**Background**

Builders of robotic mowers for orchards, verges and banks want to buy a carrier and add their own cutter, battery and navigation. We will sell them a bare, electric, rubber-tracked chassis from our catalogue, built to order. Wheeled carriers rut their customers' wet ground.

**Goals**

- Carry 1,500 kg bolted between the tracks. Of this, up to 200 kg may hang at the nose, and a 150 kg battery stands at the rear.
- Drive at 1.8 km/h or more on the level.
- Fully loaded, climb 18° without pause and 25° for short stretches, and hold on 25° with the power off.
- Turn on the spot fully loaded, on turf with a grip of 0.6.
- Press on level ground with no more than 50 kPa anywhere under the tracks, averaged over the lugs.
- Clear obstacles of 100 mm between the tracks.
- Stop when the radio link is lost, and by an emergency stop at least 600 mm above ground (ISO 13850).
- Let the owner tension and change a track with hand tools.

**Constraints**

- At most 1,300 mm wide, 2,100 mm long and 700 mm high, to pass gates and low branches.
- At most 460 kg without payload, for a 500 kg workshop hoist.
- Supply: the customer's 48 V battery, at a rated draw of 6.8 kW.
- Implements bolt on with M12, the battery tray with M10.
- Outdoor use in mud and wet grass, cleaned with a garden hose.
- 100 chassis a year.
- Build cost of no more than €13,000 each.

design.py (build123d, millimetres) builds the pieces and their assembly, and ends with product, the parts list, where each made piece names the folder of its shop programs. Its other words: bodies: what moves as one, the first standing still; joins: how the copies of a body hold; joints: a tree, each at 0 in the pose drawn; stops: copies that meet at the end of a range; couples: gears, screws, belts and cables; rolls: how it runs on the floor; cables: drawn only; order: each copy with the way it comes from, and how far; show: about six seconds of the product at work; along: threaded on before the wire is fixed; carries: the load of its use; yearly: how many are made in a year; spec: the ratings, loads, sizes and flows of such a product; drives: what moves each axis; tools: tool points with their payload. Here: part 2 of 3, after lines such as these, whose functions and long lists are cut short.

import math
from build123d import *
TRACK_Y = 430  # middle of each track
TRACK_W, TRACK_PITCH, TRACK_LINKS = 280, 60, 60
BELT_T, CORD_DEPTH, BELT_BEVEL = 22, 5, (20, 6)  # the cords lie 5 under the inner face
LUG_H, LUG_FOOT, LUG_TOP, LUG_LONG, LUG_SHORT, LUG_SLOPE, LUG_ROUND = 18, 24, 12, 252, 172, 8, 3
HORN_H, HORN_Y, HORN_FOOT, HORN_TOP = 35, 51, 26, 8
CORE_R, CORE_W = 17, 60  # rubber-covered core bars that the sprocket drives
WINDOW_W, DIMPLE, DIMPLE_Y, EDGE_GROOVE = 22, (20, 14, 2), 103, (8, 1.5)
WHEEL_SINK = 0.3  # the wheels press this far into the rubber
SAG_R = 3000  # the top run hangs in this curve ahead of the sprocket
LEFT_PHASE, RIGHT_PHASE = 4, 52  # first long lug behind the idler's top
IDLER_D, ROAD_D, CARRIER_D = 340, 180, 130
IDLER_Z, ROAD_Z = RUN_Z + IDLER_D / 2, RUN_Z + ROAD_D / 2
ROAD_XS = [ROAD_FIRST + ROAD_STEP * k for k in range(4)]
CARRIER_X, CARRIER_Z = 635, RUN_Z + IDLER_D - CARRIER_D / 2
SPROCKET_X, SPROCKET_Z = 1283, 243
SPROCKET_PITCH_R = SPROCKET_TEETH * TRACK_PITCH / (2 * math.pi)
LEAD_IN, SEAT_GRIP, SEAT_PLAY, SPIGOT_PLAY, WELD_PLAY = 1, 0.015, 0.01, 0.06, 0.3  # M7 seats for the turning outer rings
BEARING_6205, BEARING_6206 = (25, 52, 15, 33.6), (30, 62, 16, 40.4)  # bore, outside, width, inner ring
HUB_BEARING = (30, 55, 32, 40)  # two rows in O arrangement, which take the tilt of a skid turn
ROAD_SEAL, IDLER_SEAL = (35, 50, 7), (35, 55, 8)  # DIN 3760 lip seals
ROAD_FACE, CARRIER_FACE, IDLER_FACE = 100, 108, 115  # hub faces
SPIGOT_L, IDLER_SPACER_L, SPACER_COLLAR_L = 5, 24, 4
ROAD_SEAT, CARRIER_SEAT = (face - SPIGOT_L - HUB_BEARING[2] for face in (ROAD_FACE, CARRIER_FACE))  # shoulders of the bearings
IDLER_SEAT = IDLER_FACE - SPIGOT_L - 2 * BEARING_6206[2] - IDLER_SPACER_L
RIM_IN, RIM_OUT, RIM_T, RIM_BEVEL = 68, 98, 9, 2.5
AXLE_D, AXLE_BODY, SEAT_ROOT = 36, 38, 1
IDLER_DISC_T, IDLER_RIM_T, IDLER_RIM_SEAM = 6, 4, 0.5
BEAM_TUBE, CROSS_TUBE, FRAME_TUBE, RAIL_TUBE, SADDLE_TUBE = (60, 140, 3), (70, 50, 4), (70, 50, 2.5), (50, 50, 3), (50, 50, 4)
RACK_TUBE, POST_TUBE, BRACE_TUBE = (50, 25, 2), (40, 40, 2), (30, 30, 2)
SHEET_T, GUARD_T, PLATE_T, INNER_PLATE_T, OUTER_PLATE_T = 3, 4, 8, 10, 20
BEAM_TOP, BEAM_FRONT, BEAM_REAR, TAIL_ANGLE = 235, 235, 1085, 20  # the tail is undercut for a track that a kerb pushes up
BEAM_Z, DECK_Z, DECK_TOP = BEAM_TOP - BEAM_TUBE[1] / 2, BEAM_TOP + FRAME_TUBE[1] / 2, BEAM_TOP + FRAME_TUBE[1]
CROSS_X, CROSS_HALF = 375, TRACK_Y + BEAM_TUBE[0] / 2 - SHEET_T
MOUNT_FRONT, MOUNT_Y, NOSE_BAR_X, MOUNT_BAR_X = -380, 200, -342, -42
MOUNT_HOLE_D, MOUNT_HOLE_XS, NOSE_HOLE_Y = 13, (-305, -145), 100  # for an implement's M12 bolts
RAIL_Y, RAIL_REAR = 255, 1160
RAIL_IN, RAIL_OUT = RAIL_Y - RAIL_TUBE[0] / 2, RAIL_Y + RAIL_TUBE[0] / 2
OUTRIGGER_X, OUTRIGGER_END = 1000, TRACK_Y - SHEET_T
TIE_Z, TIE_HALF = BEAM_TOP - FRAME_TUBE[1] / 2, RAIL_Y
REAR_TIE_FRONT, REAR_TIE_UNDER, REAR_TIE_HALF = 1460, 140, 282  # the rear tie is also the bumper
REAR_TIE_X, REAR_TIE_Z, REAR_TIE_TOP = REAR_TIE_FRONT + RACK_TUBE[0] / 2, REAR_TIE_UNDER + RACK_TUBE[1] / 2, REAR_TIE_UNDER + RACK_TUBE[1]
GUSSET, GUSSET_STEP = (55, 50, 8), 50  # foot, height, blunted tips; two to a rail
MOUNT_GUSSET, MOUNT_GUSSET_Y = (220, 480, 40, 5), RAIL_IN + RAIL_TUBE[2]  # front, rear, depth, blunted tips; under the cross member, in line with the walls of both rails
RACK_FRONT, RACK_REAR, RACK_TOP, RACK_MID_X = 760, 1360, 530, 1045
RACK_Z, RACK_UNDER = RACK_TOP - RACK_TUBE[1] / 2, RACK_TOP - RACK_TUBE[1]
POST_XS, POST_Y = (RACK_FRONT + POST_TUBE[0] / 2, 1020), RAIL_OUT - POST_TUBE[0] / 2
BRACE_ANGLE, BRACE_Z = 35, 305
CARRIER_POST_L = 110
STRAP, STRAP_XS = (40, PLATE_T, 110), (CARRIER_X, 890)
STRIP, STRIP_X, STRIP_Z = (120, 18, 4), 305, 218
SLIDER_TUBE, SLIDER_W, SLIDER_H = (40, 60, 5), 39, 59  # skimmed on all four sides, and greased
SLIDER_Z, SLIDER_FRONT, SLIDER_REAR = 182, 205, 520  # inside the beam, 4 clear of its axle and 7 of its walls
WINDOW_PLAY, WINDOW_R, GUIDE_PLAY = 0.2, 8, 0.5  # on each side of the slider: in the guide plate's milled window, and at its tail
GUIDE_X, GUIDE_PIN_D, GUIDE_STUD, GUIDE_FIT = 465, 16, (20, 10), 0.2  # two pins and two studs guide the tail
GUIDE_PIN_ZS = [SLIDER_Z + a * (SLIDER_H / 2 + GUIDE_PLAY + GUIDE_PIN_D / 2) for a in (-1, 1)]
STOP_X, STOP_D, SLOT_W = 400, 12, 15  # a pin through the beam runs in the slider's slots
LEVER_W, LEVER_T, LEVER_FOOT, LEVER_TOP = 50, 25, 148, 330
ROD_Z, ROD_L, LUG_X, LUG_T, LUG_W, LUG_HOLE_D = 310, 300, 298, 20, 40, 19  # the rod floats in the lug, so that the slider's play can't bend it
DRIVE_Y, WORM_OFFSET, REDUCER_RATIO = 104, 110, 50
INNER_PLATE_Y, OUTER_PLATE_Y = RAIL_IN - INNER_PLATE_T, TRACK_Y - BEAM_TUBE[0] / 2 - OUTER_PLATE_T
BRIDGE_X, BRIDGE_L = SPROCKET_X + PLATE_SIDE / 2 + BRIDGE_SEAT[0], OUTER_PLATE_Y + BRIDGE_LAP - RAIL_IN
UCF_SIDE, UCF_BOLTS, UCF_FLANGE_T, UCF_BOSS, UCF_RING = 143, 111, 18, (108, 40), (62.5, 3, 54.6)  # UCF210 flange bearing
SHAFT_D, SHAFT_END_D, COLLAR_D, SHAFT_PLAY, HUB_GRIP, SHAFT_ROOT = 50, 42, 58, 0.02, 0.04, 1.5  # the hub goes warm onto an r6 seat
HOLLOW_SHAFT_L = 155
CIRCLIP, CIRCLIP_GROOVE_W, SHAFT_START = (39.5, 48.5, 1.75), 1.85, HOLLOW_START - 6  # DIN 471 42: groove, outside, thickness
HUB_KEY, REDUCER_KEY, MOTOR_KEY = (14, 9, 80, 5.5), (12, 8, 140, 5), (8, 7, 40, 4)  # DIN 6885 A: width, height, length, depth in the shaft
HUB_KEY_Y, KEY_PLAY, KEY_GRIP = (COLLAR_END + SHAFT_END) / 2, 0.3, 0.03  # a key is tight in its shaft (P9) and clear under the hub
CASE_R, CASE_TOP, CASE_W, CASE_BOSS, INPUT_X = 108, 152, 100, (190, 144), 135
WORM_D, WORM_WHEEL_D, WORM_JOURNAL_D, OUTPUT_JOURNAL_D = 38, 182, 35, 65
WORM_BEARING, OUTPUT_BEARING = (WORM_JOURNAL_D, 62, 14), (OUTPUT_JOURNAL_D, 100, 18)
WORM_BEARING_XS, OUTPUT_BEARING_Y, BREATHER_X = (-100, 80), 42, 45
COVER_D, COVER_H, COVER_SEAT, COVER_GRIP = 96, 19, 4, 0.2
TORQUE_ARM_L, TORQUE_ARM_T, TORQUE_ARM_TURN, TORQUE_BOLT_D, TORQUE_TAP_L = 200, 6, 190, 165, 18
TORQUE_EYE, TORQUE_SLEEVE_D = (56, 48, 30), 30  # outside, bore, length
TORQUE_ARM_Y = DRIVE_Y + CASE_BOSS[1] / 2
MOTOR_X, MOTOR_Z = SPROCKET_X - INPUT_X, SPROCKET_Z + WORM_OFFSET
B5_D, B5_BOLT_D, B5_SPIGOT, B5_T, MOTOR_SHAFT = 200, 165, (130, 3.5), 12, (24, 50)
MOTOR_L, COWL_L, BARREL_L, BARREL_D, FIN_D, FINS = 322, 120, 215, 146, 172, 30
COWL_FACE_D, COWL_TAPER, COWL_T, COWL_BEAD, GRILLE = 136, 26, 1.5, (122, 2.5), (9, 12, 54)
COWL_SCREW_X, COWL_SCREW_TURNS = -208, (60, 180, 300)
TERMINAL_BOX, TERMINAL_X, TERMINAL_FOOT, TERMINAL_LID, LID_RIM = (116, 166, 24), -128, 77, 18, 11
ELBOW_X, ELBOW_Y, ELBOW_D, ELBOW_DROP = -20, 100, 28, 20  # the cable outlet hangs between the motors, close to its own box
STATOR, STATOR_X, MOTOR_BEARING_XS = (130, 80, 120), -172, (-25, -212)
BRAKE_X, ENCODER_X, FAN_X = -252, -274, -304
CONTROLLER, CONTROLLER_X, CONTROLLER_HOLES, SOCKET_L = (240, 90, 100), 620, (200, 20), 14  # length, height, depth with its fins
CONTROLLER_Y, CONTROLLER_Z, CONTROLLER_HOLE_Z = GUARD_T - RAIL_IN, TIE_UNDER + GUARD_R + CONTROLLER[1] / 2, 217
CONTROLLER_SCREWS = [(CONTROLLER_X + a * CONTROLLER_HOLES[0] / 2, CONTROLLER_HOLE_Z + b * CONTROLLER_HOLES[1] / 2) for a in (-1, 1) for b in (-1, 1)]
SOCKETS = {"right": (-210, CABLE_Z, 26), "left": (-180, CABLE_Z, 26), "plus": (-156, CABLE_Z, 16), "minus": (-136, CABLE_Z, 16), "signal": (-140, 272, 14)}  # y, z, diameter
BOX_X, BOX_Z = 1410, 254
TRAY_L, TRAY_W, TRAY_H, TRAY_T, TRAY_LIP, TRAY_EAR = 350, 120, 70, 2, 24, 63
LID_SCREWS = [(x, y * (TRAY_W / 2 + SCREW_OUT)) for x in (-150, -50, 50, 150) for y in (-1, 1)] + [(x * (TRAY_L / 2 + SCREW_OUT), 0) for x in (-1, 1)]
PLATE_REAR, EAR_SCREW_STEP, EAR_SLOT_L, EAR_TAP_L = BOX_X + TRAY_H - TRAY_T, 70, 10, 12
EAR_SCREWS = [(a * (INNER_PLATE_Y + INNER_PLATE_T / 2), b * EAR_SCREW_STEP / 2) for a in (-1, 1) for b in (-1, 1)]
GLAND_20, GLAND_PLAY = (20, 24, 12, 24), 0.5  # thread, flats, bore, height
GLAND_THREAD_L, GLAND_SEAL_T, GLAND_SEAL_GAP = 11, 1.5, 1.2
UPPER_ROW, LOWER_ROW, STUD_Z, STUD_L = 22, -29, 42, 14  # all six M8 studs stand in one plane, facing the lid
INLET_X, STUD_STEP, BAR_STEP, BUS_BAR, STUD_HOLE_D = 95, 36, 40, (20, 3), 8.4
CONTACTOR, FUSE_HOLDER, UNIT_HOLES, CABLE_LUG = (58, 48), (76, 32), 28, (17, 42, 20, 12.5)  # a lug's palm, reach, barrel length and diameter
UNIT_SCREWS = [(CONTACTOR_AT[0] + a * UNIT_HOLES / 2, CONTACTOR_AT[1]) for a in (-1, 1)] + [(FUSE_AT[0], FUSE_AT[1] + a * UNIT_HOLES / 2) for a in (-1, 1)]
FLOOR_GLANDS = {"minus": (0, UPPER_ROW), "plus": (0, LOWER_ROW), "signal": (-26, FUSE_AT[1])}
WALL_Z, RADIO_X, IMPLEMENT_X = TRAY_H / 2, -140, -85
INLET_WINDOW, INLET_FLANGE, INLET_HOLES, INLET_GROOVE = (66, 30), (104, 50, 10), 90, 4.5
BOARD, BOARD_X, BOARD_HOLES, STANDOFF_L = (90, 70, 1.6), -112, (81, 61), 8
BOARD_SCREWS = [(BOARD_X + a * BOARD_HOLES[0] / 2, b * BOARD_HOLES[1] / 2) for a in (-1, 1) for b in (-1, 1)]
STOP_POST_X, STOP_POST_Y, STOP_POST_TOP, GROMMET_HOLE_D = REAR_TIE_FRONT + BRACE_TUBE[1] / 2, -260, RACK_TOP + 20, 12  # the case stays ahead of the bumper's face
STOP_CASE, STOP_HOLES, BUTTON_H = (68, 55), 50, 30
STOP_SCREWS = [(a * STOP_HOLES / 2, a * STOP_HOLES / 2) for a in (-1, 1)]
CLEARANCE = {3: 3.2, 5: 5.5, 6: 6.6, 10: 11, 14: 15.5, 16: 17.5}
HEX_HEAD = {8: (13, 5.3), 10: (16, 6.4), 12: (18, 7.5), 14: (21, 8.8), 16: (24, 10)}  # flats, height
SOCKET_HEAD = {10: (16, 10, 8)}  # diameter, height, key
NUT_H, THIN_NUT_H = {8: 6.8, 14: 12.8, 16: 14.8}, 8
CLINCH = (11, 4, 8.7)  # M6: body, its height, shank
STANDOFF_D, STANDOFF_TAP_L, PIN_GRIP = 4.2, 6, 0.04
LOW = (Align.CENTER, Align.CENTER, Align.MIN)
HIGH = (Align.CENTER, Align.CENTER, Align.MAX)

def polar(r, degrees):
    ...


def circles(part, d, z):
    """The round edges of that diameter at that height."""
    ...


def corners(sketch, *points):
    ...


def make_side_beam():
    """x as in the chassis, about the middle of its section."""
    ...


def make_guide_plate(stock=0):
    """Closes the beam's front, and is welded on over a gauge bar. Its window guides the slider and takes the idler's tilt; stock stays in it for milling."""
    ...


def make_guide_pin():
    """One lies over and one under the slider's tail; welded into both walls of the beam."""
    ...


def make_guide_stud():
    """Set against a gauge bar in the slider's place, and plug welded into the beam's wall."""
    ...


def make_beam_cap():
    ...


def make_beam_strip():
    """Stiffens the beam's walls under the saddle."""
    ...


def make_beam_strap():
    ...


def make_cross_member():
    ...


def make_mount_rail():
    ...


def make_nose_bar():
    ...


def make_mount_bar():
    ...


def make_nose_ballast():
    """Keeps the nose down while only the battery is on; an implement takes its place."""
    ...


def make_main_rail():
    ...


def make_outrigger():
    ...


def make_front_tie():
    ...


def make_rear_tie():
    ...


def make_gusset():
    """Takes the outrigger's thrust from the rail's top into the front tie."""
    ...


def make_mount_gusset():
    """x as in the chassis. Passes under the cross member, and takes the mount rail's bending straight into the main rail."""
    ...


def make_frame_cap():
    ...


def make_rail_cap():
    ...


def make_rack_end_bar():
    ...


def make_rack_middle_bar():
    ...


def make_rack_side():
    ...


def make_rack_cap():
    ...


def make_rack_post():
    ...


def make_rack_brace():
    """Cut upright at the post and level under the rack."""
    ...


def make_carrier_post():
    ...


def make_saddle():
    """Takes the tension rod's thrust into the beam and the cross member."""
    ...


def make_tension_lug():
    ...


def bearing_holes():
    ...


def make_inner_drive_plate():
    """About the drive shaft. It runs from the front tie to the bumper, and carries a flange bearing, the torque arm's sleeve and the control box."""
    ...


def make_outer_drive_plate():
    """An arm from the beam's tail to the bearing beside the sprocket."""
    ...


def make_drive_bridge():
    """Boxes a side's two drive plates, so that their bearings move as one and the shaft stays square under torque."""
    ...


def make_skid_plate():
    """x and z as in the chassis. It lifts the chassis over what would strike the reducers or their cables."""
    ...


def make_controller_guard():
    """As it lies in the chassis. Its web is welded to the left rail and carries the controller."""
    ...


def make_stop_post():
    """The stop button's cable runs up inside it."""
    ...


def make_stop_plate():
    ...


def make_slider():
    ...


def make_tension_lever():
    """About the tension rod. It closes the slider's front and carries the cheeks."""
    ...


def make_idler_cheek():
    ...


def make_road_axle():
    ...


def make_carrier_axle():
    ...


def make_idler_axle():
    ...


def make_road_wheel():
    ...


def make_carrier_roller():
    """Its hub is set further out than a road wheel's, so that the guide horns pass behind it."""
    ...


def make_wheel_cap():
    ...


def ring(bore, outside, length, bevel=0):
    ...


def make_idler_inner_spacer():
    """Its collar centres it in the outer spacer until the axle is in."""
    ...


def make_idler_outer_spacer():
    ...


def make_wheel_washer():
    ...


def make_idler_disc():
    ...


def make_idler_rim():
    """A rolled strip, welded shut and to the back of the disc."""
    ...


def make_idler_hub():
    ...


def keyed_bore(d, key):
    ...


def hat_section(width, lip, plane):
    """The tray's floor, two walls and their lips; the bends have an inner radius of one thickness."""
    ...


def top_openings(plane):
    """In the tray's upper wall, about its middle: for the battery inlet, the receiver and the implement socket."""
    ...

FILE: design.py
def make_box_tray():
    """Folded from one blank; its four corner slits are closed with sealant. The slots in its ears take up the welded frame's width."""
    gland_d = GLAND_20[0] + GLAND_PLAY
    with BuildPart() as tray:
        extrude(hat_section(TRAY_W, TRAY_LIP, Plane.YZ), TRAY_L / 2 - 2 * TRAY_T, both=True)
        extrude(hat_section(TRAY_L, TRAY_EAR, Plane.XZ), TRAY_W / 2 - 2 * TRAY_T, both=True)
        for points, d in ((LID_SCREWS, CLINCH[2]), (UNIT_SCREWS, CLEARANCE[5]), (BOARD_SCREWS, STANDOFF_D), (FLOOR_GLANDS.values(), gland_d)):
            with Locations(*points):
                Hole(d / 2)
        with BuildSketch():
            with Locations(*EAR_SCREWS):
                SlotOverall(EAR_SLOT_L, CLEARANCE[5])
        extrude(amount=TRAY_H, mode=Mode.SUBTRACT)
        extrude(top_openings(Plane(origin=(0, TRAY_W / 2, WALL_Z), x_dir=(1, 0, 0), z_dir=(0, -1, 0))), TRAY_T, dir=(0, -1, 0), mode=Mode.SUBTRACT)
        with Locations(Plane(origin=(-TRAY_L / 2, 0, WALL_Z), z_dir=(-1, 0, 0))):
            Hole(gland_d / 2, TRAY_T)
    return tray.part


def make_bus_bar():
    """One joins the inlet to the fuse, the other the fuse to the contactor."""
    with BuildPart() as bar:
        with BuildSketch():
            RectangleRounded(BAR_STEP + BUS_BAR[0], BUS_BAR[0], 4)
        extrude(amount=BUS_BAR[1])
        with GridLocations(BAR_STEP, 0, 2, 1):
            Hole(STUD_HOLE_D / 2)
    return bar.part


def make_stop_board():
    with BuildPart() as board:
        with BuildSketch():
            Rectangle(*BOARD[:2])
            with GridLocations(*BOARD_HOLES, 2, 2):
                Circle(CLEARANCE[3] / 2, mode=Mode.SUBTRACT)
        extrude(amount=BOARD[2])
    return board.part


# ================================================================ bought: the rubber track
def cord_line():
    """The track's pitch line from the idler's top rearward, as (length, curvature) of each run."""
    idler, road = IDLER_D / 2 + CORD_DEPTH, ROAD_D / 2 + CORD_DEPTH
    fall = math.acos((IDLER_Z + idler + SAG_R - SPROCKET_Z) / (SAG_R + SPROCKET_PITCH_R))
    dx, dz = SPROCKET_X - ROAD_XS[-1], SPROCKET_Z - ROAD_Z
    free = math.sqrt(dx**2 + dz**2 - (SPROCKET_PITCH_R - road) ** 2)
    rise = math.atan2(dz, dx) - math.atan2(SPROCKET_PITCH_R - road, free)
    return [(SPROCKET_X - (SAG_R + SPROCKET_PITCH_R) * math.sin(fall), 0), (SAG_R * fall, 1 / SAG_R), (SPROCKET_PITCH_R * (math.pi + fall - rise), -1 / SPROCKET_PITCH_R),
            (free, 0), (road * rise, -1 / road), (ROAD_XS[-1], 0), (idler * math.pi, -1 / idler)]


LINK = sum(length for length, _ in cord_line()) / TRACK_LINKS


def on_track(s, out=0):
    """x, z and heading at s along the pitch line, out from it."""
    x, z, heading = 0, IDLER_Z + IDLER_D / 2 + CORD_DEPTH, 0
    s %= LINK * TRACK_LINKS
    for length, bend in cord_line():
        run = min(s, length)
        chord = 2 * math.sin(bend * run / 2) / bend if bend else run
        x, z = x + chord * math.cos(heading + bend * run / 2), z + chord * math.sin(heading + bend * run / 2)
        heading, s = heading + bend * run, s - run
    return x - out * math.sin(heading), z + out * math.cos(heading), heading


def link_place(s):
    x, z, heading = on_track(s)
    return Location((x, 0, z), (0, -math.degrees(heading), 0))


def sprocket_turn(phase):
    """The angle at which a gullet holds a core bar in the middle of the wrap."""
    line = cord_line()
    middle = line[0][0] + line[1][0] + line[2][0] / 2
    x, z, _ = on_track(phase + round((middle - phase) / LINK) * LINK)
    return math.degrees(math.atan2(z - SPROCKET_Z, x - SPROCKET_X))


def track_loop(out):
    with BuildSketch(Plane.XZ) as loop:
        with BuildLine():
            s = 0
            for length, bend in cord_line():
                a, b, c = (on_track(s + k * length / 2, out)[:2] for k in range(3))
                ThreePointArc(a, b, c) if bend else Line(a, c)
                s += length
        make_face()
    return loop.sketch


def frustum(foot, top, z0, z1, round_top=0):
    with BuildPart() as part:
        for size, z in ((foot, z0), (top, z1)):
            with BuildSketch(Plane.XY.offset(z)):
                Rectangle(*size)
        loft(ruled=True)
        if round_top:
            fillet(part.edges().group_by(Axis.Z)[-1].filter_by(Axis.Y), round_top)
    return part.part


def make_track(phase):
    """Long and short cross lugs in turn outside; inside, a core bar and two guide horns under each."""
    outer = BELT_T - CORD_DEPTH
    lugs = [frustum((LUG_FOOT + 2, length + 2 * LUG_SLOPE), (LUG_TOP, length), outer - 3, outer + LUG_H, LUG_ROUND) for length in (LUG_LONG, LUG_SHORT)]
    horn = frustum((HORN_FOOT, HORN_FOOT), (HORN_TOP, HORN_TOP), 2 - CORD_DEPTH, -CORD_DEPTH - HORN_H)
    core = Cylinder(CORE_R, CORE_W, 180, rotation=(-90, 0, 0), align=(Align.CENTER, Align.MIN, Align.CENTER))
    links = [link_place(phase + k * LINK) for k in range(TRACK_LINKS)]
    with BuildPart() as track:
        extrude(track_loop(outer), TRACK_W / 2, both=True)
        extrude(track_loop(-CORD_DEPTH - WHEEL_SINK), TRACK_W / 2, both=True, mode=Mode.SUBTRACT)
        for side in track.faces().filter_by(Plane.XZ):
            chamfer(side.inner_wires()[0].edges(), BELT_BEVEL[1], BELT_BEVEL[0], reference=track.faces().filter_by(Plane.XZ).sort_by_distance(side.center())[0])
        with Locations(*[link_place(phase + (k + 0.5) * LINK) for k in range(TRACK_LINKS)]):
            Box(TRACK_PITCH - 2 * CORE_R, WINDOW_W, 2 * BELT_T, mode=Mode.SUBTRACT)
        with Locations(*[place * Pos(0, y, -CORD_DEPTH) for place in links for y in (-DIMPLE_Y, DIMPLE_Y)]):
            Box(DIMPLE[0], DIMPLE[1], 2 * DIMPLE[2], mode=Mode.SUBTRACT)
        with Locations(*[link_place(phase + k * LINK / 2) * Pos(0, y, outer) for k in range(2 * TRACK_LINKS) for y in (-TRACK_W / 2, TRACK_W / 2)]):
            Box(EDGE_GROOVE[0], 2 * EDGE_GROOVE[1], BELT_T, mode=Mode.SUBTRACT)
        add([place * piece for k, place in enumerate(links) for piece in (lugs[k % 2], core, Pos(0, HORN_Y) * horn, Pos(0, -HORN_Y) * horn)])
    return track.part


# ================================================================ bought: motor, along x from its flange face
def along_x(x):
    return Plane.YZ.offset(x)


def motor_bolts():
    return [polar(B5_BOLT_D / 2, a) for a in range(45, 360, 90)]


def make_motor_housing():
    with BuildPart() as housing:
        with BuildSketch(along_x(-BARREL_L)):
            Circle(BARREL_D / 2)
            with PolarLocations(BARREL_D / 2 - 1, FINS):
                Rectangle((FIN_D - BARREL_D) / 2 + 1, 3.5, align=(Align.MIN, Align.CENTER))
            Circle(FIN_D / 2, mode=Mode.INTERSECT)
        extrude(amount=BARREL_L - 48)
        with BuildSketch(Plane.XY):  # drive end shield with its flange and spigot
            Polygon((-48, 0), (B5_SPIGOT[1], 0), (B5_SPIGOT[1], B5_SPIGOT[0] / 2), (0, B5_SPIGOT[0] / 2), (0, B5_D / 2), (-B5_T, B5_D / 2), (-B5_T, 66), (-30, 66), (-36, BARREL_D / 2), (-48, BARREL_D / 2), align=None)
        revolve(axis=Axis.X)
        with Locations((TERMINAL_X, 0, TERMINAL_FOOT)):
            Box(TERMINAL_BOX[0] - 16, 90, 23, align=HIGH)
        with Locations((TERMINAL_X, 0, TERMINAL_FOOT)):  # the fins end under the terminal box
            Box(*TERMINAL_BOX, align=LOW, mode=Mode.SUBTRACT)
        for d, start, length in ((STATOR[0], STATOR_X - 22, STATOR[2] + 44), (BEARING_6205[0] + 3, -BARREL_L, BARREL_L + 5), *[(BEARING_6205[1], x, BEARING_6205[2]) for x in MOTOR_BEARING_XS]):
            with BuildSketch(along_x(start)):
                Circle(d / 2)
            extrude(amount=length, mode=Mode.SUBTRACT)
        with BuildSketch(along_x(-B5_T)):
            with Locations(*motor_bolts()):
                Circle(CLEARANCE[10] / 2)
        extrude(amount=B5_T, mode=Mode.SUBTRACT)
    return housing.part


def make_terminal_box():
    """Turned on each motor so that its cable outlet faces the other one."""
    with BuildPart() as box:
        with BuildSketch():
            RectangleRounded(*TERMINAL_BOX[:2], 10)
        extrude(amount=TERMINAL_BOX[2])
        with Locations((ELBOW_X, ELBOW_Y, -ELBOW_DROP)):
            Cylinder(ELBOW_D / 2, ELBOW_DROP + TERMINAL_BOX[2] - 2, align=LOW)
        with Locations((ELBOW_X, TERMINAL_BOX[1] / 2, TERMINAL_BOX[2] / 2 - 1)):
            Box(ELBOW_D - 4, ELBOW_Y - TERMINAL_BOX[1] / 2, TERMINAL_BOX[2] - 6, align=(Align.CENTER, Align.MIN, Align.CENTER))
        with BuildSketch(Plane.XY.offset(4)):
            RectangleRounded(TERMINAL_BOX[0] - 6, TERMINAL_BOX[1] - 6, 7)
        extrude(amount=TERMINAL_BOX[2], mode=Mode.SUBTRACT)
    return box.part


def lid_screws():
    return [(a * (TERMINAL_BOX[0] / 2 - 7), b * (TERMINAL_BOX[1] / 2 - 7)) for a in (-1, 1) for b in (-1, 1)]


def make_terminal_lid():
    with BuildPart() as lid:
        with BuildSketch():
            RectangleRounded(TERMINAL_BOX[0] + 4, TERMINAL_BOX[1] + 4, 12)
        extrude(amount=LID_RIM)
        fillet(lid.edges().group_by(Axis.Z)[-1], 3)
        with BuildSketch(Plane.XY.offset(LID_RIM)):
            RectangleRounded(TERMINAL_BOX[0] - 18, TERMINAL_BOX[1] - 18, 16)
        extrude(amount=TERMINAL_LID - LID_RIM)
        fillet(lid.edges().group_by(Axis.Z)[-1], 4)
        with BuildSketch(Plane.XY.offset(TERMINAL_LID)):  # recess for the rating plate
            RectangleRounded(45, 80, 3)
        extrude(amount=-1, mode=Mode.SUBTRACT)
        with BuildSketch():
            RectangleRounded(TERMINAL_BOX[0] - 6, TERMINAL_BOX[1] - 6, 7)
        extrude(amount=LID_RIM - 3, mode=Mode.SUBTRACT)
    return lid.part


def make_motor_screw():
    """The pan head of one of the motor's own screws, on its lid or cowl."""
    with BuildPart() as head:
        Cylinder(4.5, 3.5, align=LOW)
        fillet(circles(head.part, 9, 3.5), 2)
        with Locations(Pos(0, 0, 3.5), Pos(0, 0, 3.5) * Rot(0, 0, 90)):
            Box(5, 1, 2, align=HIGH, mode=Mode.SUBTRACT)
    return head.part


def make_fan_cowl():
    def cup(inset):
        face, r = inset - MOTOR_L, FIN_D / 2 + COWL_T - inset
        knees = (face + COWL_TAPER, r), (face, COWL_FACE_D / 2 - inset)
        with BuildSketch() as half:
            Polygon((face, 0), (COWL_L - MOTOR_L, 0), (COWL_L - MOTOR_L, r), *knees, align=None)
            fillet(corners(half.sketch_local, knees[0]), 25)
            fillet(corners(half.sketch_local, knees[1]), 6)
        return half.sketch

    size, step, reach = GRILLE
    with BuildPart() as cowl:
        revolve(cup(0), Axis.X)
        with Locations((-MOTOR_L, 0, 0)):  # a bead round the grille
            Torus(COWL_BEAD[0] / 2, COWL_BEAD[1], rotation=(0, 90, 0))
        revolve(cup(COWL_T), Axis.X, mode=Mode.SUBTRACT)
        with BuildSketch(along_x(-MOTOR_L)):
            with Locations(*[(a * step, b * step) for a in range(-5, 6) for b in range(-5, 6) if math.hypot(a, b) * step < reach]):
                Rectangle(size, size)
        extrude(amount=COWL_T, mode=Mode.SUBTRACT)
    return cowl.part


def make_motor_stator():
    """Twelve wound teeth, with the coil ends on both sides of the pack."""
    outside, bore, length = STATOR
    with BuildPart() as stator:
        with BuildSketch(along_x(STATOR_X)):
            Circle(outside / 2)
            Circle(bore / 2, mode=Mode.SUBTRACT)
            with PolarLocations(bore / 2, 12):
                Rectangle(6, 3, mode=Mode.SUBTRACT)
        extrude(amount=length)
        with BuildSketch(along_x(STATOR_X - 18)):
            with PolarLocations(bore / 2 + 11, 12, start_angle=15):
                RectangleRounded(15, 21, 4)
        extrude(amount=length + 36)
    return stator.part


def make_motor_rotor():
    """Shaft, magnet rotor and fan."""
    with BuildPart() as rotor:
        for d, start, end in ((BEARING_6205[0] - 0.1, FAN_X, 0), (MOTOR_SHAFT[0] - SHAFT_PLAY, 0, MOTOR_SHAFT[1]), (STATOR[1] - 1.6, STATOR_X, STATOR_X + STATOR[2]), (130, FAN_X + 20, FAN_X + 23)):
            with BuildSketch(along_x(start)):
                Circle(d / 2)
            extrude(amount=end - start)
        with BuildSketch(along_x(FAN_X)):
            with PolarLocations(10, 7):
                Rectangle(54, 2.5, align=(Align.MIN, Align.CENTER))
        extrude(amount=21)
        with BuildSketch(Plane.XY.offset(MOTOR_SHAFT[0] / 2 - MOTOR_KEY[3])):
            with Locations((MOTOR_SHAFT[1] / 2, 0)):
                SlotOverall(MOTOR_KEY[2], MOTOR_KEY[0] - KEY_GRIP)
        extrude(amount=MOTOR_KEY[1], mode=Mode.SUBTRACT)
    return rotor.part


def make_motor_brake():
    """Coil body, armature plate and friction disc, on the rear end shield."""
    length = -BARREL_L - BRAKE_X
    with BuildPart() as brake:
        Cylinder(62, length, align=LOW)
        Hole(BEARING_6205[0] / 2 + 0.5)
        with BuildSketch(Plane.XY.offset(length - 12)):
            Circle(62)
            Circle(52, mode=Mode.SUBTRACT)
        extrude(amount=7, mode=Mode.SUBTRACT)
    return brake.part


def make_motor_encoder():
    return ring(BEARING_6205[0] + 0.2, 58, BRAKE_X - ENCODER_X, 2)


# ================================================================ bought: worm reducer, about its output axis (y)
def torque_screws():
    """About the torque arm, which points along x."""
    return [polar(TORQUE_BOLT_D / 2, 45 * (k + 0.5)) for k in range(8)]


def boss_holes():
    """Mouth and way out of the M10 holes in both bosses of the case."""
    return [(tuple((facing(way, 0, way * CASE_BOSS[1] / 2, 0, TORQUE_ARM_TURN) * Pos(x, y)).position), way) for way in (-1, 1) for x, y in torque_screws()]


def make_reducer_case():
    with BuildPart() as case:
        with BuildSketch(Plane.XZ) as outline:
            Circle(CASE_R)
            Rectangle(2 * CASE_R, CASE_TOP, align=(Align.CENTER, Align.MIN))
            fillet(outline.vertices().group_by(Axis.Y)[-1], 14)
        extrude(amount=CASE_W / 2, both=True)
        with BuildSketch(Plane.XZ):  # bearing bosses and the mounting pads at the corners
            Circle(CASE_BOSS[0] / 2)
            with Locations(*[(x, CASE_TOP - 7) for x in (-76, 76)]):
                Rectangle(36, 14)
        extrude(amount=CASE_BOSS[1] / 2, both=True)
        with Locations(*[(0, y, CASE_TOP) for y in (-36, -18, 0, 18, 36)]):  # cooling grooves
            Box(2 * CASE_R - 50, 9, 6, mode=Mode.SUBTRACT)
        with Locations((BREATHER_X, 0, CASE_TOP)):
            Cylinder(16, 8, align=HIGH)
        for d, start, end in ((B5_D, -INPUT_X, B5_T - INPUT_X), (112, B5_T - INPUT_X, 4 - CASE_R), (70, 4 - CASE_R, CASE_R + 4)):
            with BuildSketch(along_x(start)):
                with Locations((0, WORM_OFFSET)):
                    Circle(d / 2)
            extrude(amount=end - start)
        for d, start, length in ((B5_SPIGOT[0] + 0.1, -INPUT_X, 5), (WORM_D + 6, -INPUT_X, INPUT_X + CASE_R - 4), *[(WORM_BEARING[1], x, WORM_BEARING[2]) for x in WORM_BEARING_XS]):
            with BuildSketch(along_x(start)):
                with Locations((0, WORM_OFFSET)):
                    Circle(d / 2)
            extrude(amount=length, mode=Mode.SUBTRACT)
        for d, half in ((WORM_WHEEL_D + 10, OUTPUT_BEARING_Y), (OUTPUT_BEARING[1], OUTPUT_BEARING_Y + OUTPUT_BEARING[2]), (OUTPUT_JOURNAL_D + 0.4, CASE_W)):
            Cylinder(d / 2, 2 * half, rotation=(90, 0, 0), mode=Mode.SUBTRACT)
        with Locations(*[facing(way, 0, way * CASE_BOSS[1] / 2, 0) for way in (-1, 1)]):
            Hole(COVER_D / 2, COVER_SEAT)
        with Locations(*[facing(way, *at) for at, way in boss_holes()]):
            Hole(10 / 2, TORQUE_TAP_L)  # M10
        with BuildSketch(along_x(-INPUT_X)):
            with Locations(*[(y, z + WORM_OFFSET) for y, z in motor_bolts()]):
                Circle(10 / 2)  # M10
        extrude(amount=B5_T, mode=Mode.SUBTRACT)
    return case.part


def make_torque_arm():
    """Along z from the reducer's boss, with its eye on x."""
    ring_r, eye_r = CASE_BOSS[0] / 2, TORQUE_EYE[0] / 2
    with BuildPart() as arm:
        with BuildSketch():
            Circle(ring_r)
            Polygon(polar(ring_r, -35), (TORQUE_ARM_L, 4 - eye_r), (TORQUE_ARM_L, eye_r - 4), polar(ring_r, 35), align=None)
            Circle(TORQUE_BOLT_D - ring_r, mode=Mode.SUBTRACT)
        extrude(amount=TORQUE_ARM_T)
        with Locations(*torque_screws()):
            Hole(CLEARANCE[10] / 2)
        with Locations((TORQUE_ARM_L, 0)):
            Cylinder(eye_r, TORQUE_EYE[2], align=LOW)
            Hole(TORQUE_EYE[1] / 2)
    return arm.part


def make_worm():
    """Along z from the motor's flange face, with a keyed bore for the motor shaft."""
    front, rear = INPUT_X + WORM_BEARING_XS[0] + WORM_BEARING[2] + 0.05, INPUT_X + WORM_BEARING_XS[1] - 0.05
    with BuildPart() as worm:
        for d, start, end in ((WORM_JOURNAL_D - 0.1, 6, rear + WORM_BEARING[2]), (WORM_D, front, rear), (WORM_D + 4, front, front + 8), (WORM_D + 4, rear - 8, rear)):
            with Locations((0, 0, start)):
                Cylinder(d / 2, end - start, align=LOW)
        extrude(keyed_bore(MOTOR_SHAFT[0], MOTOR_KEY), MOTOR_SHAFT[1] + 3, mode=Mode.SUBTRACT)
    return worm.part


def make_worm_wheel():
    """Bronze rim on the hollow output shaft."""
    with BuildPart() as wheel:
        Cylinder((OUTPUT_JOURNAL_D - 0.1) / 2, HOLLOW_SHAFT_L)
        Cylinder(OUTPUT_JOURNAL_D / 2 + 4, 2 * OUTPUT_BEARING_Y - 0.2)
        Cylinder(WORM_WHEEL_D / 2, 32)
        Hole(SHAFT_END_D / 2)
        chamfer([e for a in (-1, 1) for e in circles(wheel.part, SHAFT_END_D, a * HOLLOW_SHAFT_L / 2)], SHAFT_ROOT)
        extrude(keyed_bore(SHAFT_END_D, REDUCER_KEY), HOLLOW_SHAFT_L, both=True, mode=Mode.SUBTRACT)
    return wheel.part


def make_shaft_cover():
    """Pushed into the boss over the shaft's free end."""
    d = COVER_D + COVER_GRIP
    with BuildPart() as cover:
        Cylinder(d / 2, COVER_H, align=LOW)
        fillet(circles(cover.part, d, COVER_H), 4)
        Cylinder(d / 2 - 4, COVER_H - 2.5, align=LOW, mode=Mode.SUBTRACT)
    return cover.part


def make_circlip():
    with BuildPart() as clip:
        with BuildSketch():
            Circle(CIRCLIP[1] / 2)
            with Locations(*[polar(CIRCLIP[1] / 2 - 1, a) for a in (-14, 14)]):
                Circle(3.2)
                Circle(1.25, mode=Mode.SUBTRACT)
            Circle(CIRCLIP[0] / 2, mode=Mode.SUBTRACT)
            Rectangle(CIRCLIP[1], 6, align=(Align.MIN, Align.CENTER), mode=Mode.SUBTRACT)
        extrude(amount=CIRCLIP[2])
    return clip.part


def make_breather():
    with BuildPart() as breather:
        Cylinder(10, 1, align=LOW)
        with Locations((0, 0, 1)):
            Cylinder(24, 9, align=LOW)
        fillet(circles(breather.part, 48, 10), 4)
    return breather.part


# ================================================================ bought: bearings, seals, keys
def make_inner_ring(bearing):
    with BuildPart() as part:
        add(ring(bearing[0], bearing[3], bearing[2]))
        chamfer(circles(part.part, bearing[0], 0) + circles(part.part, bearing[0], bearing[2]), SEAT_ROOT)
    return part.part


def make_outer_ring(bearing):
    """With its balls and shields."""
    with BuildPart() as part:
        add(ring(bearing[3] + 0.1, bearing[1], bearing[2]))
        with BuildSketch(Plane.XY, Plane.XY.offset(bearing[2] - 0.3)):
            Circle(bearing[1] / 2 - 4)
        extrude(amount=0.3, mode=Mode.SUBTRACT)
    return part.part


def make_seal(seal):
    shaft, bore, width = seal[0] / 2, seal[1] / 2, seal[2]
    with BuildPart() as part:
        with BuildSketch(Plane.XZ):
            Polygon((shaft + 1, 0), (bore + 0.1, 0), (bore + 0.1, width), (bore - 2, width), (bore - 2, 2), (shaft + 3, 2), (shaft + 3, width - 1), (shaft + 1, width - 1), (shaft, width - 2.5), (shaft + 1, 2), align=None)
        revolve(axis=Axis.Z)
    return part.part


def make_bearing_housing():
    with BuildPart() as housing:
        with BuildSketch():
            RectangleRounded(UCF_SIDE, UCF_SIDE, (UCF_SIDE - UCF_BOLTS) / 2)
        extrude(amount=UCF_FLANGE_T)
        Cylinder(UCF_BOSS[0] / 2, UCF_BOSS[1], align=LOW)
        fillet(circles(housing.part, *UCF_BOSS), 5)
        Hole(UCF_RING[0] / 2 + 0.05)
        Cylinder(UCF_BOSS[0] / 2 - 8, 9, align=LOW, mode=Mode.SUBTRACT)
        with Locations(*bearing_holes()):
            Hole(16 / 2)
    return housing.part


SET_SCREW_Z, SET_SCREW_TURNS = UCF_RING[2] - 8, (30, 150)


def make_bearing_insert():
    with BuildPart() as insert:
        with Locations((0, 0, UCF_RING[1])):
            Cylinder(UCF_RING[0] / 2, UCF_RING[2] - UCF_RING[1], align=LOW)
        Hole(SHAFT_D / 2)
        chamfer(circles(insert.part, SHAFT_D, UCF_RING[1]) + circles(insert.part, SHAFT_D, UCF_RING[2]), SEAT_ROOT)
        with Locations(*[Pos(0, 0, SET_SCREW_Z) * Rot(0, 0, a) * Rot(0, 90, 0) for a in SET_SCREW_TURNS]):
            Cylinder(10 / 2, UCF_RING[0], align=LOW, mode=Mode.SUBTRACT)  # M10
    return insert.part


def make_key(key):
    with BuildPart() as part:
        with BuildSketch():
            SlotOverall(key[2], key[0])
        extrude(amount=key[1])
    return part.part


# ================================================================ bought: electrics
def controller_holes():
    return [(x - CONTROLLER_X, CONTROLLER_Z - z) for x, z in CONTROLLER_SCREWS]


def make_controller():
    """Along z from the guard's web, with y downward. Its fan blows into the upright fins; its sockets are on the rear face."""
    length, height, depth = CONTROLLER
    with BuildPart() as unit:
        Box(*CONTROLLER, align=LOW)
        with Locations(*[(x, 0, depth) for x in range(-108, 85, 12)]):
            Box(8, height, 35, align=HIGH, mode=Mode.SUBTRACT)
        with Locations((-12, 0, depth)):
            Box(80, 80, 20, align=HIGH)
            with PolarLocations(26, 7):
                Cylinder(10, 20, align=HIGH, mode=Mode.SUBTRACT)
        with BuildSketch(along_x(length / 2)):
            for y, z, d in SOCKETS.values():
                with Locations((CONTROLLER_Z - z, y - CONTROLLER_Y)):
                    Circle(d / 2)
        extrude(amount=SOCKET_L)
        with Locations(*controller_holes()):
            Cylinder(5 / 2, 10, align=LOW, mode=Mode.SUBTRACT)  # M5
    return unit.part


def stud_unit(size, step):
    """A contactor or fuse holder, with two M8 studs on its top."""
    with BuildPart() as unit:
        with BuildSketch():
            RectangleRounded(*size, 6)
        extrude(amount=STUD_Z - TRAY_T)
        with Locations(*[(a * step / 2, 0, STUD_Z - TRAY_T) for a in (-1, 1)]):
            Cylinder(8 / 2, STUD_L, align=LOW)  # M8
        with GridLocations(UNIT_HOLES, 0, 2, 1):
            Cylinder(5 / 2, 10, align=LOW, mode=Mode.SUBTRACT)  # M5
    return unit.part


INLET_STUDS = [(a * STUD_STEP / 2, WALL_Z - STUD_Z, UPPER_ROW + TRAY_T - TRAY_W / 2) for a in (-1, 1)]


def inlet_ring(margin, width):
    with BuildSketch() as sketch:
        RectangleRounded(*[size + 2 * (margin + width) for size in INLET_WINDOW], 4 + margin + width)
        RectangleRounded(*[size + 2 * margin for size in INLET_WINDOW], 4 + margin, mode=Mode.SUBTRACT)
    return sketch.sketch


def make_battery_inlet():
    """Upward along z from the inside of the tray's wall. A rib keys the plug; the studs face the lid."""
    with BuildPart() as inlet:
        with BuildSketch():
            RectangleRounded(*INLET_FLANGE[:2], 6)
        extrude(amount=-INLET_FLANGE[2])
        extrude(inlet_ring(1.5, INLET_GROOVE), -GLAND_SEAL_GAP, mode=Mode.SUBTRACT)
        with GridLocations(INLET_HOLES, 0, 2, 1):
            Hole(5 / 2, INLET_FLANGE[2] - 1.5)  # M5
        with BuildSketch():
            RectangleRounded(INLET_WINDOW[0] - 1, INLET_WINDOW[1] - 1, 4)
        extrude(amount=24)
        with BuildSketch(Plane.XY.offset(6)):
            RectangleRounded(INLET_WINDOW[0] - 7, INLET_WINDOW[1] - 7, 3)
            with GridLocations(STUD_STEP, 0, 2, 1):
                Circle(4, mode=Mode.SUBTRACT)
            with Locations((0, INLET_WINDOW[1] / 2 - 4)):
                Rectangle(5, 8, mode=Mode.SUBTRACT)
        extrude(amount=18, mode=Mode.SUBTRACT)
        with Locations((0, WALL_Z - STUD_Z, -INLET_FLANGE[2])):
            Box(CONTACTOR[0], 22, 38, align=(Align.CENTER, Align.MIN, Align.MAX))
        with Locations(*[Plane(origin=at, z_dir=(0, -1, 0)) for at in INLET_STUDS]):
            Cylinder(8 / 2, STUD_L, align=LOW)  # M8
    return inlet.part


def make_inlet_seal():
    with BuildPart() as seal:
        extrude(inlet_ring(2.25, INLET_GROOVE - 1.5), GLAND_SEAL_T)
    return seal.part


def make_cable_lug():
    """Crimped on a 35 mm2 cable, which leaves along -x."""
    palm, reach, barrel_l, barrel_d = CABLE_LUG
    with BuildPart() as lug:
        with BuildSketch():
            Circle(palm / 2)
            Rectangle(reach - barrel_l + 4, palm, align=(Align.MAX, Align.CENTER))
        extrude(amount=BUS_BAR[1])
        Hole(STUD_HOLE_D / 2)
        with BuildSketch(along_x(-reach)):
            with Locations((0, barrel_d / 2 + 0.5)):
                Circle(barrel_d / 2)
        extrude(amount=barrel_l)
    return lug.part


def make_stop_button():
    with BuildPart() as button:
        Cylinder(22 / 2, 14, align=HIGH)
        Cylinder(15, 8, align=LOW)
        Cylinder(10, BUTTON_H, align=LOW)
        with Locations((0, 0, BUTTON_H)):
            Cylinder(20, 12, align=HIGH)
        fillet(circles(button.part, 40, BUTTON_H), 7)
    return button.part


def make_stop_contacts():
    """A sealed case with two contacts and a cable entry in its base."""
    side, height = STOP_CASE
    with BuildPart() as case:
        with BuildSketch():
            RectangleRounded(side, side, 8)
        extrude(amount=height)
        fillet(case.edges().group_by(Axis.Z)[-1], 4)
        with Locations((0, 0, height)):
            Hole(22 / 2, 14)
        with Locations(*STOP_SCREWS):
            Cylinder(5 / 2, 10, align=LOW, mode=Mode.SUBTRACT)  # M5
    return case.part


def make_grommet():
    """Along z from the post's face."""
    with BuildPart() as grommet:
        Cylinder(GROMMET_HOLE_D / 2, BRACE_TUBE[2], align=HIGH)
        with Locations((0, 0, 0), (0, 0, -BRACE_TUBE[2] - 1.5)):
            Cylinder(GROMMET_HOLE_D / 2 + 1.5, 1.5, align=LOW)
        Hole(6.5 / 2)
    return grommet.part


def wall_unit(d, height, mouth=0):
    """A receiver or socket on a sealed M20 stem."""
    with BuildPart() as unit:
        Cylinder(d / 2, height, align=LOW)
        fillet(circles(unit.part, d, height), d / 10)
        Cylinder(GLAND_20[0] / 2, GLAND_THREAD_L, align=HIGH)
        if mouth:
            with Locations((0, 0, height)):
                Hole(mouth / 2, 8)
    return unit.part


def make_gland(gland):
    thread, flats, bore, height = gland
    with BuildPart() as part:
        with BuildSketch():
            RegularPolygon(flats / 2, 6, major_radius=False)
        extrude(amount=5)
        Cylinder(flats / 2 - 0.5, height, align=LOW)
        fillet(circles(part.part, flats - 1, height), 4)
        Cylinder(thread / 2, GLAND_THREAD_L, align=HIGH)
        Hole(bore / 2)
    return part.part


def make_gland_seal(gland):
    with BuildPart() as seal:
        Cylinder(gland[1] / 2, GLAND_SEAL_T)
        Hole(gland[0] / 2)
    return seal.part


def make_corner_sealant():
    """Fills a corner slit of the tray and spreads out under the gasket."""
    r = 2 * TRAY_T
    with BuildPart() as bead:
        with BuildSketch(Plane.XZ):
            Polygon((0, 0), (r, 0), (r, TRAY_H - 3 * r), (3 * r, TRAY_H - r), (3 * r, TRAY_H), (0, TRAY_H), align=None)
        revolve(axis=Axis.Z, revolution_arc=90)
    return bead.part


# ================================================================ bought: fasteners
def shank(d, length):
    with BuildPart() as part:
        Cylinder(d / 2, length, align=HIGH)
        chamfer(circles(part.part, d, -length), min(0.6, 0.12 * d))
    return part.part


def hexagon(flats, height):
    with BuildPart() as part:
        with BuildSketch():
            RegularPolygon(flats / 2, 6, major_radius=False)
        extrude(amount=height)
        with BuildSketch(Plane.XZ):
            Polygon((0, 0), (flats / 2, 0), (0.6 * flats, 0.08 * flats), (0.6 * flats, height - 0.08 * flats), (flats / 2, height), (0, height), align=None)
        revolve(axis=Axis.Z, mode=Mode.INTERSECT)
    return part.part

def make_hex_bolt(d, length):
    with BuildPart() as bolt:
        add([hexagon(*HEX_HEAD[d]), shank(d, length)])
    return bolt.part


def make_socket_screw(d, length, heads=SOCKET_HEAD):
    head_d, head_h, key = heads[d]
    with BuildPart() as screw:
        Cylinder(head_d / 2, head_h, align=LOW)
        fillet(circles(screw.part, head_d, head_h), d / 12 if heads is SOCKET_HEAD else 0.8 * min(head_h, (head_d - 1.2 * key) / 2))
        add(shank(d, length))
        with BuildSketch(Plane.XY.offset(head_h)):
            RegularPolygon(key / 2, 6, major_radius=False)
        extrude(amount=-0.55 * head_h, mode=Mode.SUBTRACT)
    return screw.part


def make_set_screw(d, length):
    with BuildPart() as screw:
        add(shank(d, length))
        with BuildSketch():
            RegularPolygon(d / 4, 6, major_radius=False)
        extrude(amount=-d / 2, mode=Mode.SUBTRACT)
    return screw.part


def make_spring_pin(d, length):
    """Slit, and drawn as it sits in its hole."""
    with BuildPart() as pin:
        Cylinder((d + PIN_GRIP) / 2, length)
        chamfer(pin.edges().filter_by(GeomType.CIRCLE), LEAD_IN)
        Hole(d / 2 - 2.5)
        Box(1.5, d, length, align=(Align.CENTER, Align.MIN, Align.CENTER), mode=Mode.SUBTRACT)
    return pin.part


def make_nut(d, flats, height):
    with BuildPart() as nut:
        add(hexagon(flats, height))
        Hole(d / 2)
    return nut.part


def make_nylon_nut(d):
    flats = HEX_HEAD[d][0]
    with BuildPart() as nut:
        add(hexagon(flats, NUT_H[d]))
        with Locations((0, 0, NUT_H[d])):
            Cone(0.47 * flats, 0.4 * flats, 0.3 * d, align=LOW)
        Hole(d / 2)
    return nut.part


def make_clinch_nut():
    body_d, body_h, shank_d = CLINCH
    with BuildPart() as nut:
        Cylinder(body_d / 2, body_h, align=LOW)
        Cylinder(shank_d / 2, 0.9, align=HIGH)
        Hole(6 / 2)
    return nut.part


def make_standoff():
    """Blind, so that no hole leads through the tray's floor."""
    with BuildPart() as standoff:
        Cylinder((STANDOFF_D + PIN_GRIP) / 2, STANDOFF_L, align=LOW)
        with Locations((0, 0, STANDOFF_L)):
            Hole(3 / 2, STANDOFF_TAP_L)  # M3
    return standoff.part


# ================================================================ places
SIDES = (-1, 1)  # left, right
NAMES = {-1: "left", 1: "right"}
CROSSWISE, UPRIGHT = Rot(0, 0, 90), Rot(0, -90, 0)  # for tubes drawn along x
REARWARD, FORWARD = Plane.YZ.location, Plane.YZ.location * Rot(0, 180, 0)  # z along +x or -x, y up
DOWN = Rot(180, 0, 0)
PHASES = {-1: LEFT_PHASE, 1: RIGHT_PHASE}


def facing(way, x, y, z, turn=0):
    """z along +y or -y; turned as seen from the left."""
    return Pos(x, y, z) * Rot(-90 * way, 0, 0) * Rot(0, 0, -way * turn)


def up(z):
    return Pos(0, 0, z)


# Each wheel: side, the way it faces, x, z, and the angle at which it stands
ROAD_TURNS, CARRIER_TURNS, IDLER_TURNS = {-1: (0, 55, 0, 0), 1: (30, 45, -12, 30)}, {-1: 0, 1: 30}, {-1: 33, 1: 39}
ROADS = [(s, way, x, ROAD_Z, turn) for s in SIDES for x, turn in zip(ROAD_XS, ROAD_TURNS[s]) for way in (s, -s)]
CARRIERS = [(s, way, CARRIER_X, CARRIER_Z, CARRIER_TURNS[s]) for s in SIDES for way in (s, -s)]
IDLERS = [(s, way, 0, IDLER_Z, IDLER_TURNS[s]) for s in SIDES for way in (s, -s)]
road_at, carrier_at, idler_at = ([facing(way, x, s * TRACK_Y, z, turn) for s, way, x, z, turn in wheels] for wheels in (ROADS, CARRIERS, IDLERS))
hub_faces = [p * up(ROAD_FACE) for p in road_at] + [p * up(CARRIER_FACE) for p in carrier_at]
idler_faces = [p * up(IDLER_FACE) for p in idler_at]
hub_bearings = [p * up(ROAD_SEAT) for p in road_at] + [p * up(CARRIER_SEAT) for p in carrier_at]
idler_bearings = [p * up(z) for p in idler_at for z in (IDLER_SEAT, IDLER_SEAT + BEARING_6206[2] + IDLER_SPACER_L)]
drive_at = [facing(s, SPROCKET_X, 0, SPROCKET_Z) for s in SIDES]
shaft_at = [facing(s, SPROCKET_X, 0, SPROCKET_Z, sprocket_turn(PHASES[s])) for s in SIDES]
UCF_PLACES = (up(RAIL_IN), up(OUTER_PLATE_Y) * Rot(0, 180, 0))
motor_at = [Pos(MOTOR_X, s * DRIVE_Y, MOTOR_Z) for s in SIDES]
reducer_at = [Pos(SPROCKET_X, s * DRIVE_Y, SPROCKET_Z) for s in SIDES]
torque_at = [facing(s, SPROCKET_X, s * TORQUE_ARM_Y, SPROCKET_Z, TORQUE_ARM_TURN) for s in SIDES]
eye_at = [p * Pos(TORQUE_ARM_L, 0) for p in torque_at]
terminal_at = [p * Pos(TERMINAL_X, 0, TERMINAL_FOOT) * Rot(0, 0, 90 + 90 * s) for p, s in zip(motor_at, SIDES)]
motor_screw_at = [[t * Pos(x, y, TERMINAL_BOX[2] + LID_RIM) for x, y in lid_screws()] + [m * Pos(COWL_SCREW_X, 0) * Rot(a, 0, 0) * up(FIN_D / 2 + COWL_T) for a in COWL_SCREW_TURNS] for m, t in zip(motor_at, terminal_at)]
insert_at = [facing(s, SPROCKET_X, 0, SPROCKET_Z) * Rot(0, 0, 90 * s + 90) * q for s in SIDES for q in UCF_PLACES]
box_at = Pos(BOX_X, 0, BOX_Z) * REARWARD
inlet_at, radio_at, implement_at = (box_at * facing(1, x, TRAY_W / 2, WALL_Z) for x in (INLET_X, RADIO_X, IMPLEMENT_X))
gland_seats = [box_at * Pos(x, y) * DOWN for x, y in FLOOR_GLANDS.values()] + [box_at * Pos(-TRAY_L / 2, 0, WALL_Z) * UPRIGHT]
stem_seats = gland_seats + [radio_at, implement_at]
screw_seats = [inlet_at * Pos(a * INLET_HOLES / 2, 0) for a in SIDES] + [box_at * Pos(x, y) * DOWN for x, y in UNIT_SCREWS]
tray_corners = [box_at * Pos(a * (TRAY_L / 2 - 2 * TRAY_T), b * (TRAY_W / 2 - 2 * TRAY_T)) * Rot(0, 0, 90 * k) for k, (a, b) in enumerate(((1, 1), (-1, 1), (-1, -1), (1, -1)))]
ROWS = (UPPER_ROW, LOWER_ROW)
stop_at = Pos(STOP_POST_X, STOP_POST_Y, STOP_POST_TOP)
mount_screw_at = [facing(-1, x, -RAIL_IN, z) for x, z in CONTROLLER_SCREWS] + [box_at * Pos(x, y, TRAY_H) for x, y in EAR_SCREWS] + [stop_at * Pos(x, y) * DOWN for x, y in STOP_SCREWS]

if __name__ == "__main__":
    def copies(piece, places):
        return [place * piece for place in places]

    assembly = Compound(children=[
        *copies(make_side_beam(), [Pos(0, s * TRACK_Y, BEAM_Z) for s in SIDES]),  # Side beam
        *copies(make_guide_plate(), [Pos(BEAM_FRONT, s * TRACK_Y, BEAM_Z) * FORWARD for s in SIDES]),  # Guide plate
        *copies(make_guide_pin(), [facing(s, GUIDE_X, s * TRACK_Y, z) for s in SIDES for z in GUIDE_PIN_ZS]),  # Guide pin
        *copies(make_guide_stud(), [facing(way, GUIDE_X, s * TRACK_Y + way * (SLIDER_W / 2 + GUIDE_PLAY), SLIDER_Z) for s in SIDES for way in SIDES]),  # Guide stud
        *copies(make_beam_cap(), [Pos(BEAM_REAR, s * TRACK_Y, BEAM_Z) * Rot(0, TAIL_ANGLE, 0) * REARWARD for s in SIDES]),  # Beam cap
        *copies(make_beam_strip(), [facing(way, STRIP_X, s * TRACK_Y + way * BEAM_TUBE[0] / 2, STRIP_Z) for s in SIDES for way in SIDES]),  # Beam strip
        *copies(make_beam_strap(), [facing(s, x, s * (TRACK_Y + BEAM_TUBE[0] / 2), BEAM_TOP - 5 - STRAP[2] / 2) for s in SIDES for x in STRAP_XS]),  # Beam strap
        *copies(make_road_axle(), [facing(s, x, s * TRACK_Y, ROAD_Z) for s in SIDES for x in ROAD_XS]),  # Road axle
        *copies(make_carrier_post(), [Pos(CARRIER_X, s * TRACK_Y, 0) * UPRIGHT for s in SIDES]),  # Carrier post
        *copies(make_carrier_axle(), [facing(s, CARRIER_X, s * TRACK_Y, CARRIER_Z) for s in SIDES]),  # Carrier axle
        Pos(CROSS_X, 0, DECK_Z) * CROSSWISE * make_cross_member(),  # Cross member-1
        *copies(make_mount_rail(), [Pos(0, s * MOUNT_Y, DECK_Z) for s in SIDES]),  # Mount rail
        Pos(NOSE_BAR_X, 0, DECK_Z) * CROSSWISE * make_nose_bar(),  # Nose bar-1
        Pos(MOUNT_BAR_X, 0, DECK_Z) * CROSSWISE * make_mount_bar(),  # Mount bar-1
        *copies(make_main_rail(), [Pos(0, s * RAIL_Y, DECK_Z) for s in SIDES]),  # Main rail
        *copies(make_outrigger(), [Pos(OUTRIGGER_X, 0, DECK_Z) * Rot(0, 0, 90 * s) for s in SIDES]),  # Outrigger
        Pos(OUTRIGGER_X, 0, TIE_Z) * CROSSWISE * make_front_tie(),  # Front tie-1
        Pos(REAR_TIE_X, 0, REAR_TIE_Z) * CROSSWISE * make_rear_tie(),  # Rear tie-1
        *copies(make_gusset(), [Pos(OUTRIGGER_X + a * GUSSET_STEP / 2, s * RAIL_IN, BEAM_TOP) * Rot(0, 0, -90 * s) * Rot(90, 0, 0) * up(-PLATE_T / 2) for s in SIDES for a in SIDES]),  # Gusset
        *copies(make_mount_gusset(), [facing(-1, 0, s * MOUNT_GUSSET_Y + PLATE_T / 2, BEAM_TOP) for s in SIDES]),  # Mount gusset
        *copies(make_frame_cap(), [facing(s, x, s * y, z) for x, y, z in ((CROSS_X, CROSS_HALF, DECK_Z), (OUTRIGGER_X, OUTRIGGER_END, DECK_Z), (OUTRIGGER_X, TIE_HALF, TIE_Z)) for s in SIDES]),  # Frame cap
        *copies(make_rail_cap(), [Pos(RAIL_REAR, s * RAIL_Y, DECK_Z) * REARWARD for s in SIDES] + [Pos(CARRIER_X, s * TRACK_Y, BEAM_TOP + CARRIER_POST_L) for s in SIDES]),  # Rail cap
        *copies(make_rack_post(), [Pos(x, s * POST_Y, 0) * UPRIGHT for x in POST_XS for s in SIDES]),  # Rack post
        *copies(make_rack_end_bar(), [Pos(x, 0, RACK_Z) * CROSSWISE for x in (RACK_FRONT + RACK_TUBE[0] / 2, RACK_REAR - RACK_TUBE[0] / 2)]),  # Rack end bar
        Pos(RACK_MID_X, 0, RACK_Z) * CROSSWISE * make_rack_middle_bar(),  # Rack middle bar-1
        *copies(make_rack_side(), [Pos(0, s * RAIL_Y, RACK_Z) for s in SIDES]),  # Rack side
        *copies(make_rack_cap(), [facing(s, x, s * (RAIL_OUT - SHEET_T), RACK_Z) for x in (RACK_FRONT + RACK_TUBE[0] / 2, RACK_REAR - RACK_TUBE[0] / 2) for s in SIDES] + [facing(s, REAR_TIE_X, s * REAR_TIE_HALF, REAR_TIE_Z) for s in SIDES]),  # Rack cap
        *copies(make_rack_brace(), [Pos(POST_XS[1] + POST_TUBE[0] / 2, s * POST_Y, BRACE_Z) * Rot(0, -BRACE_ANGLE, 0) for s in SIDES]),  # Rack brace
        *copies(make_saddle(), [Pos(0, s * TRACK_Y, DECK_Z) for s in SIDES]),  # Saddle
        *copies(make_tension_lug(), [Pos(LUG_X, s * TRACK_Y, ROD_Z) * REARWARD for s in SIDES]),  # Tension lug
        *copies(make_inner_drive_plate(), [facing(-1, SPROCKET_X, s * (INNER_PLATE_Y + INNER_PLATE_T / 2) + INNER_PLATE_T / 2, SPROCKET_Z) for s in SIDES]),  # Inner drive plate
        *copies(make_outer_drive_plate(), [facing(-1, SPROCKET_X, s * (OUTER_PLATE_Y + OUTER_PLATE_T / 2) + OUTER_PLATE_T / 2, SPROCKET_Z) for s in SIDES]),  # Outer drive plate
        *copies(make_drive_bridge(), [Pos(BRIDGE_X, s * (RAIL_IN + BRIDGE_L / 2), SPROCKET_Z) * REARWARD for s in SIDES]),  # Drive bridge
        Pos(0, 0, 0) * make_skid_plate(),  # Skid plate-1
        Pos(0, 0, 0) * make_controller_guard(),  # Controller guard-1
        Pos(STOP_POST_X, STOP_POST_Y, 0) * UPRIGHT * make_stop_post(),  # Stop post-1
        stop_at * make_stop_plate(),  # Stop plate-1
        Pos(MOUNT_FRONT, 0, DECK_TOP) * make_nose_ballast(),  # Nose ballast-1
        *copies(make_hex_bolt(12, 70), [Pos(NOSE_BAR_X, s * NOSE_HOLE_Y, BEAM_TOP) * DOWN for s in SIDES]),  # Ballast bolt

        *copies(make_slider(), [Pos(0, s * TRACK_Y, SLIDER_Z) for s in SIDES]),  # Slider
        *copies(make_tension_lever(), [Pos(SLIDER_FRONT, s * TRACK_Y, ROD_Z) * FORWARD for s in SIDES]),  # Tension lever
        *copies(make_idler_cheek(), [p * up(LEVER_W / 2) for p in (facing(way, 0, s * TRACK_Y, IDLER_Z) for s, way, *_ in IDLERS)]),  # Idler cheek
        *copies(make_idler_axle(), [facing(s, 0, s * TRACK_Y, IDLER_Z) for s in SIDES]),  # Idler axle
        *copies(shank(16, ROD_L), [Pos(SLIDER_FRONT - LEVER_T + ROD_L, s * TRACK_Y, ROD_Z) * REARWARD for s in SIDES]),  # Tension rod
        *copies(make_nut(16, HEX_HEAD[16][0], THIN_NUT_H), [Pos(SLIDER_FRONT, s * TRACK_Y, ROD_Z) * REARWARD for s in SIDES]),  # Jam nut
        *copies(make_nut(16, HEX_HEAD[16][0], NUT_H[16]), [Pos(x, s * TRACK_Y, ROD_Z) * REARWARD for s in SIDES for x in (LUG_X - NUT_H[16], LUG_X - 2 * NUT_H[16])]),  # Tension nut
        *copies(make_spring_pin(STOP_D, BEAM_TUBE[0]), [facing(s, STOP_X, s * TRACK_Y, SLIDER_Z) for s in SIDES]),  # Stop pin

        *copies(make_road_wheel(), road_at),  # Road wheel
        *copies(make_carrier_roller(), carrier_at),  # Carrier roller
        *copies(make_inner_ring(HUB_BEARING), hub_bearings),  # Wheel bearing inner
        *copies(make_outer_ring(HUB_BEARING), hub_bearings),  # Wheel bearing outer
        *copies(make_seal(ROAD_SEAL), [p * up(-ROAD_SEAL[2] - LEAD_IN) for p in hub_bearings]),  # Wheel seal
        *copies(make_wheel_washer(), [p * up(-SPIGOT_L) for p in hub_faces]),  # Wheel washer
        *copies(make_wheel_cap(), hub_faces),  # Wheel cap
        *copies(make_idler_hub(), idler_at),  # Idler hub
        *copies(make_idler_disc(), [p * up(-IDLER_DISC_T) for p in idler_faces]),  # Idler disc
        *copies(make_idler_rim(), [p * up(RIM_IN) for p in idler_at]),  # Idler rim
        *copies(make_inner_ring(BEARING_6206), idler_bearings),  # Idler bearing inner
        *copies(make_outer_ring(BEARING_6206), idler_bearings),  # Idler bearing outer
        *copies(make_idler_inner_spacer(), [p * up(IDLER_SEAT + BEARING_6206[2]) for p in idler_at]),  # Idler inner spacer
        *copies(make_idler_outer_spacer(), [p * up(IDLER_SEAT + BEARING_6206[2] + IDLER_SPACER_L) * DOWN for p in idler_at]),  # Idler outer spacer
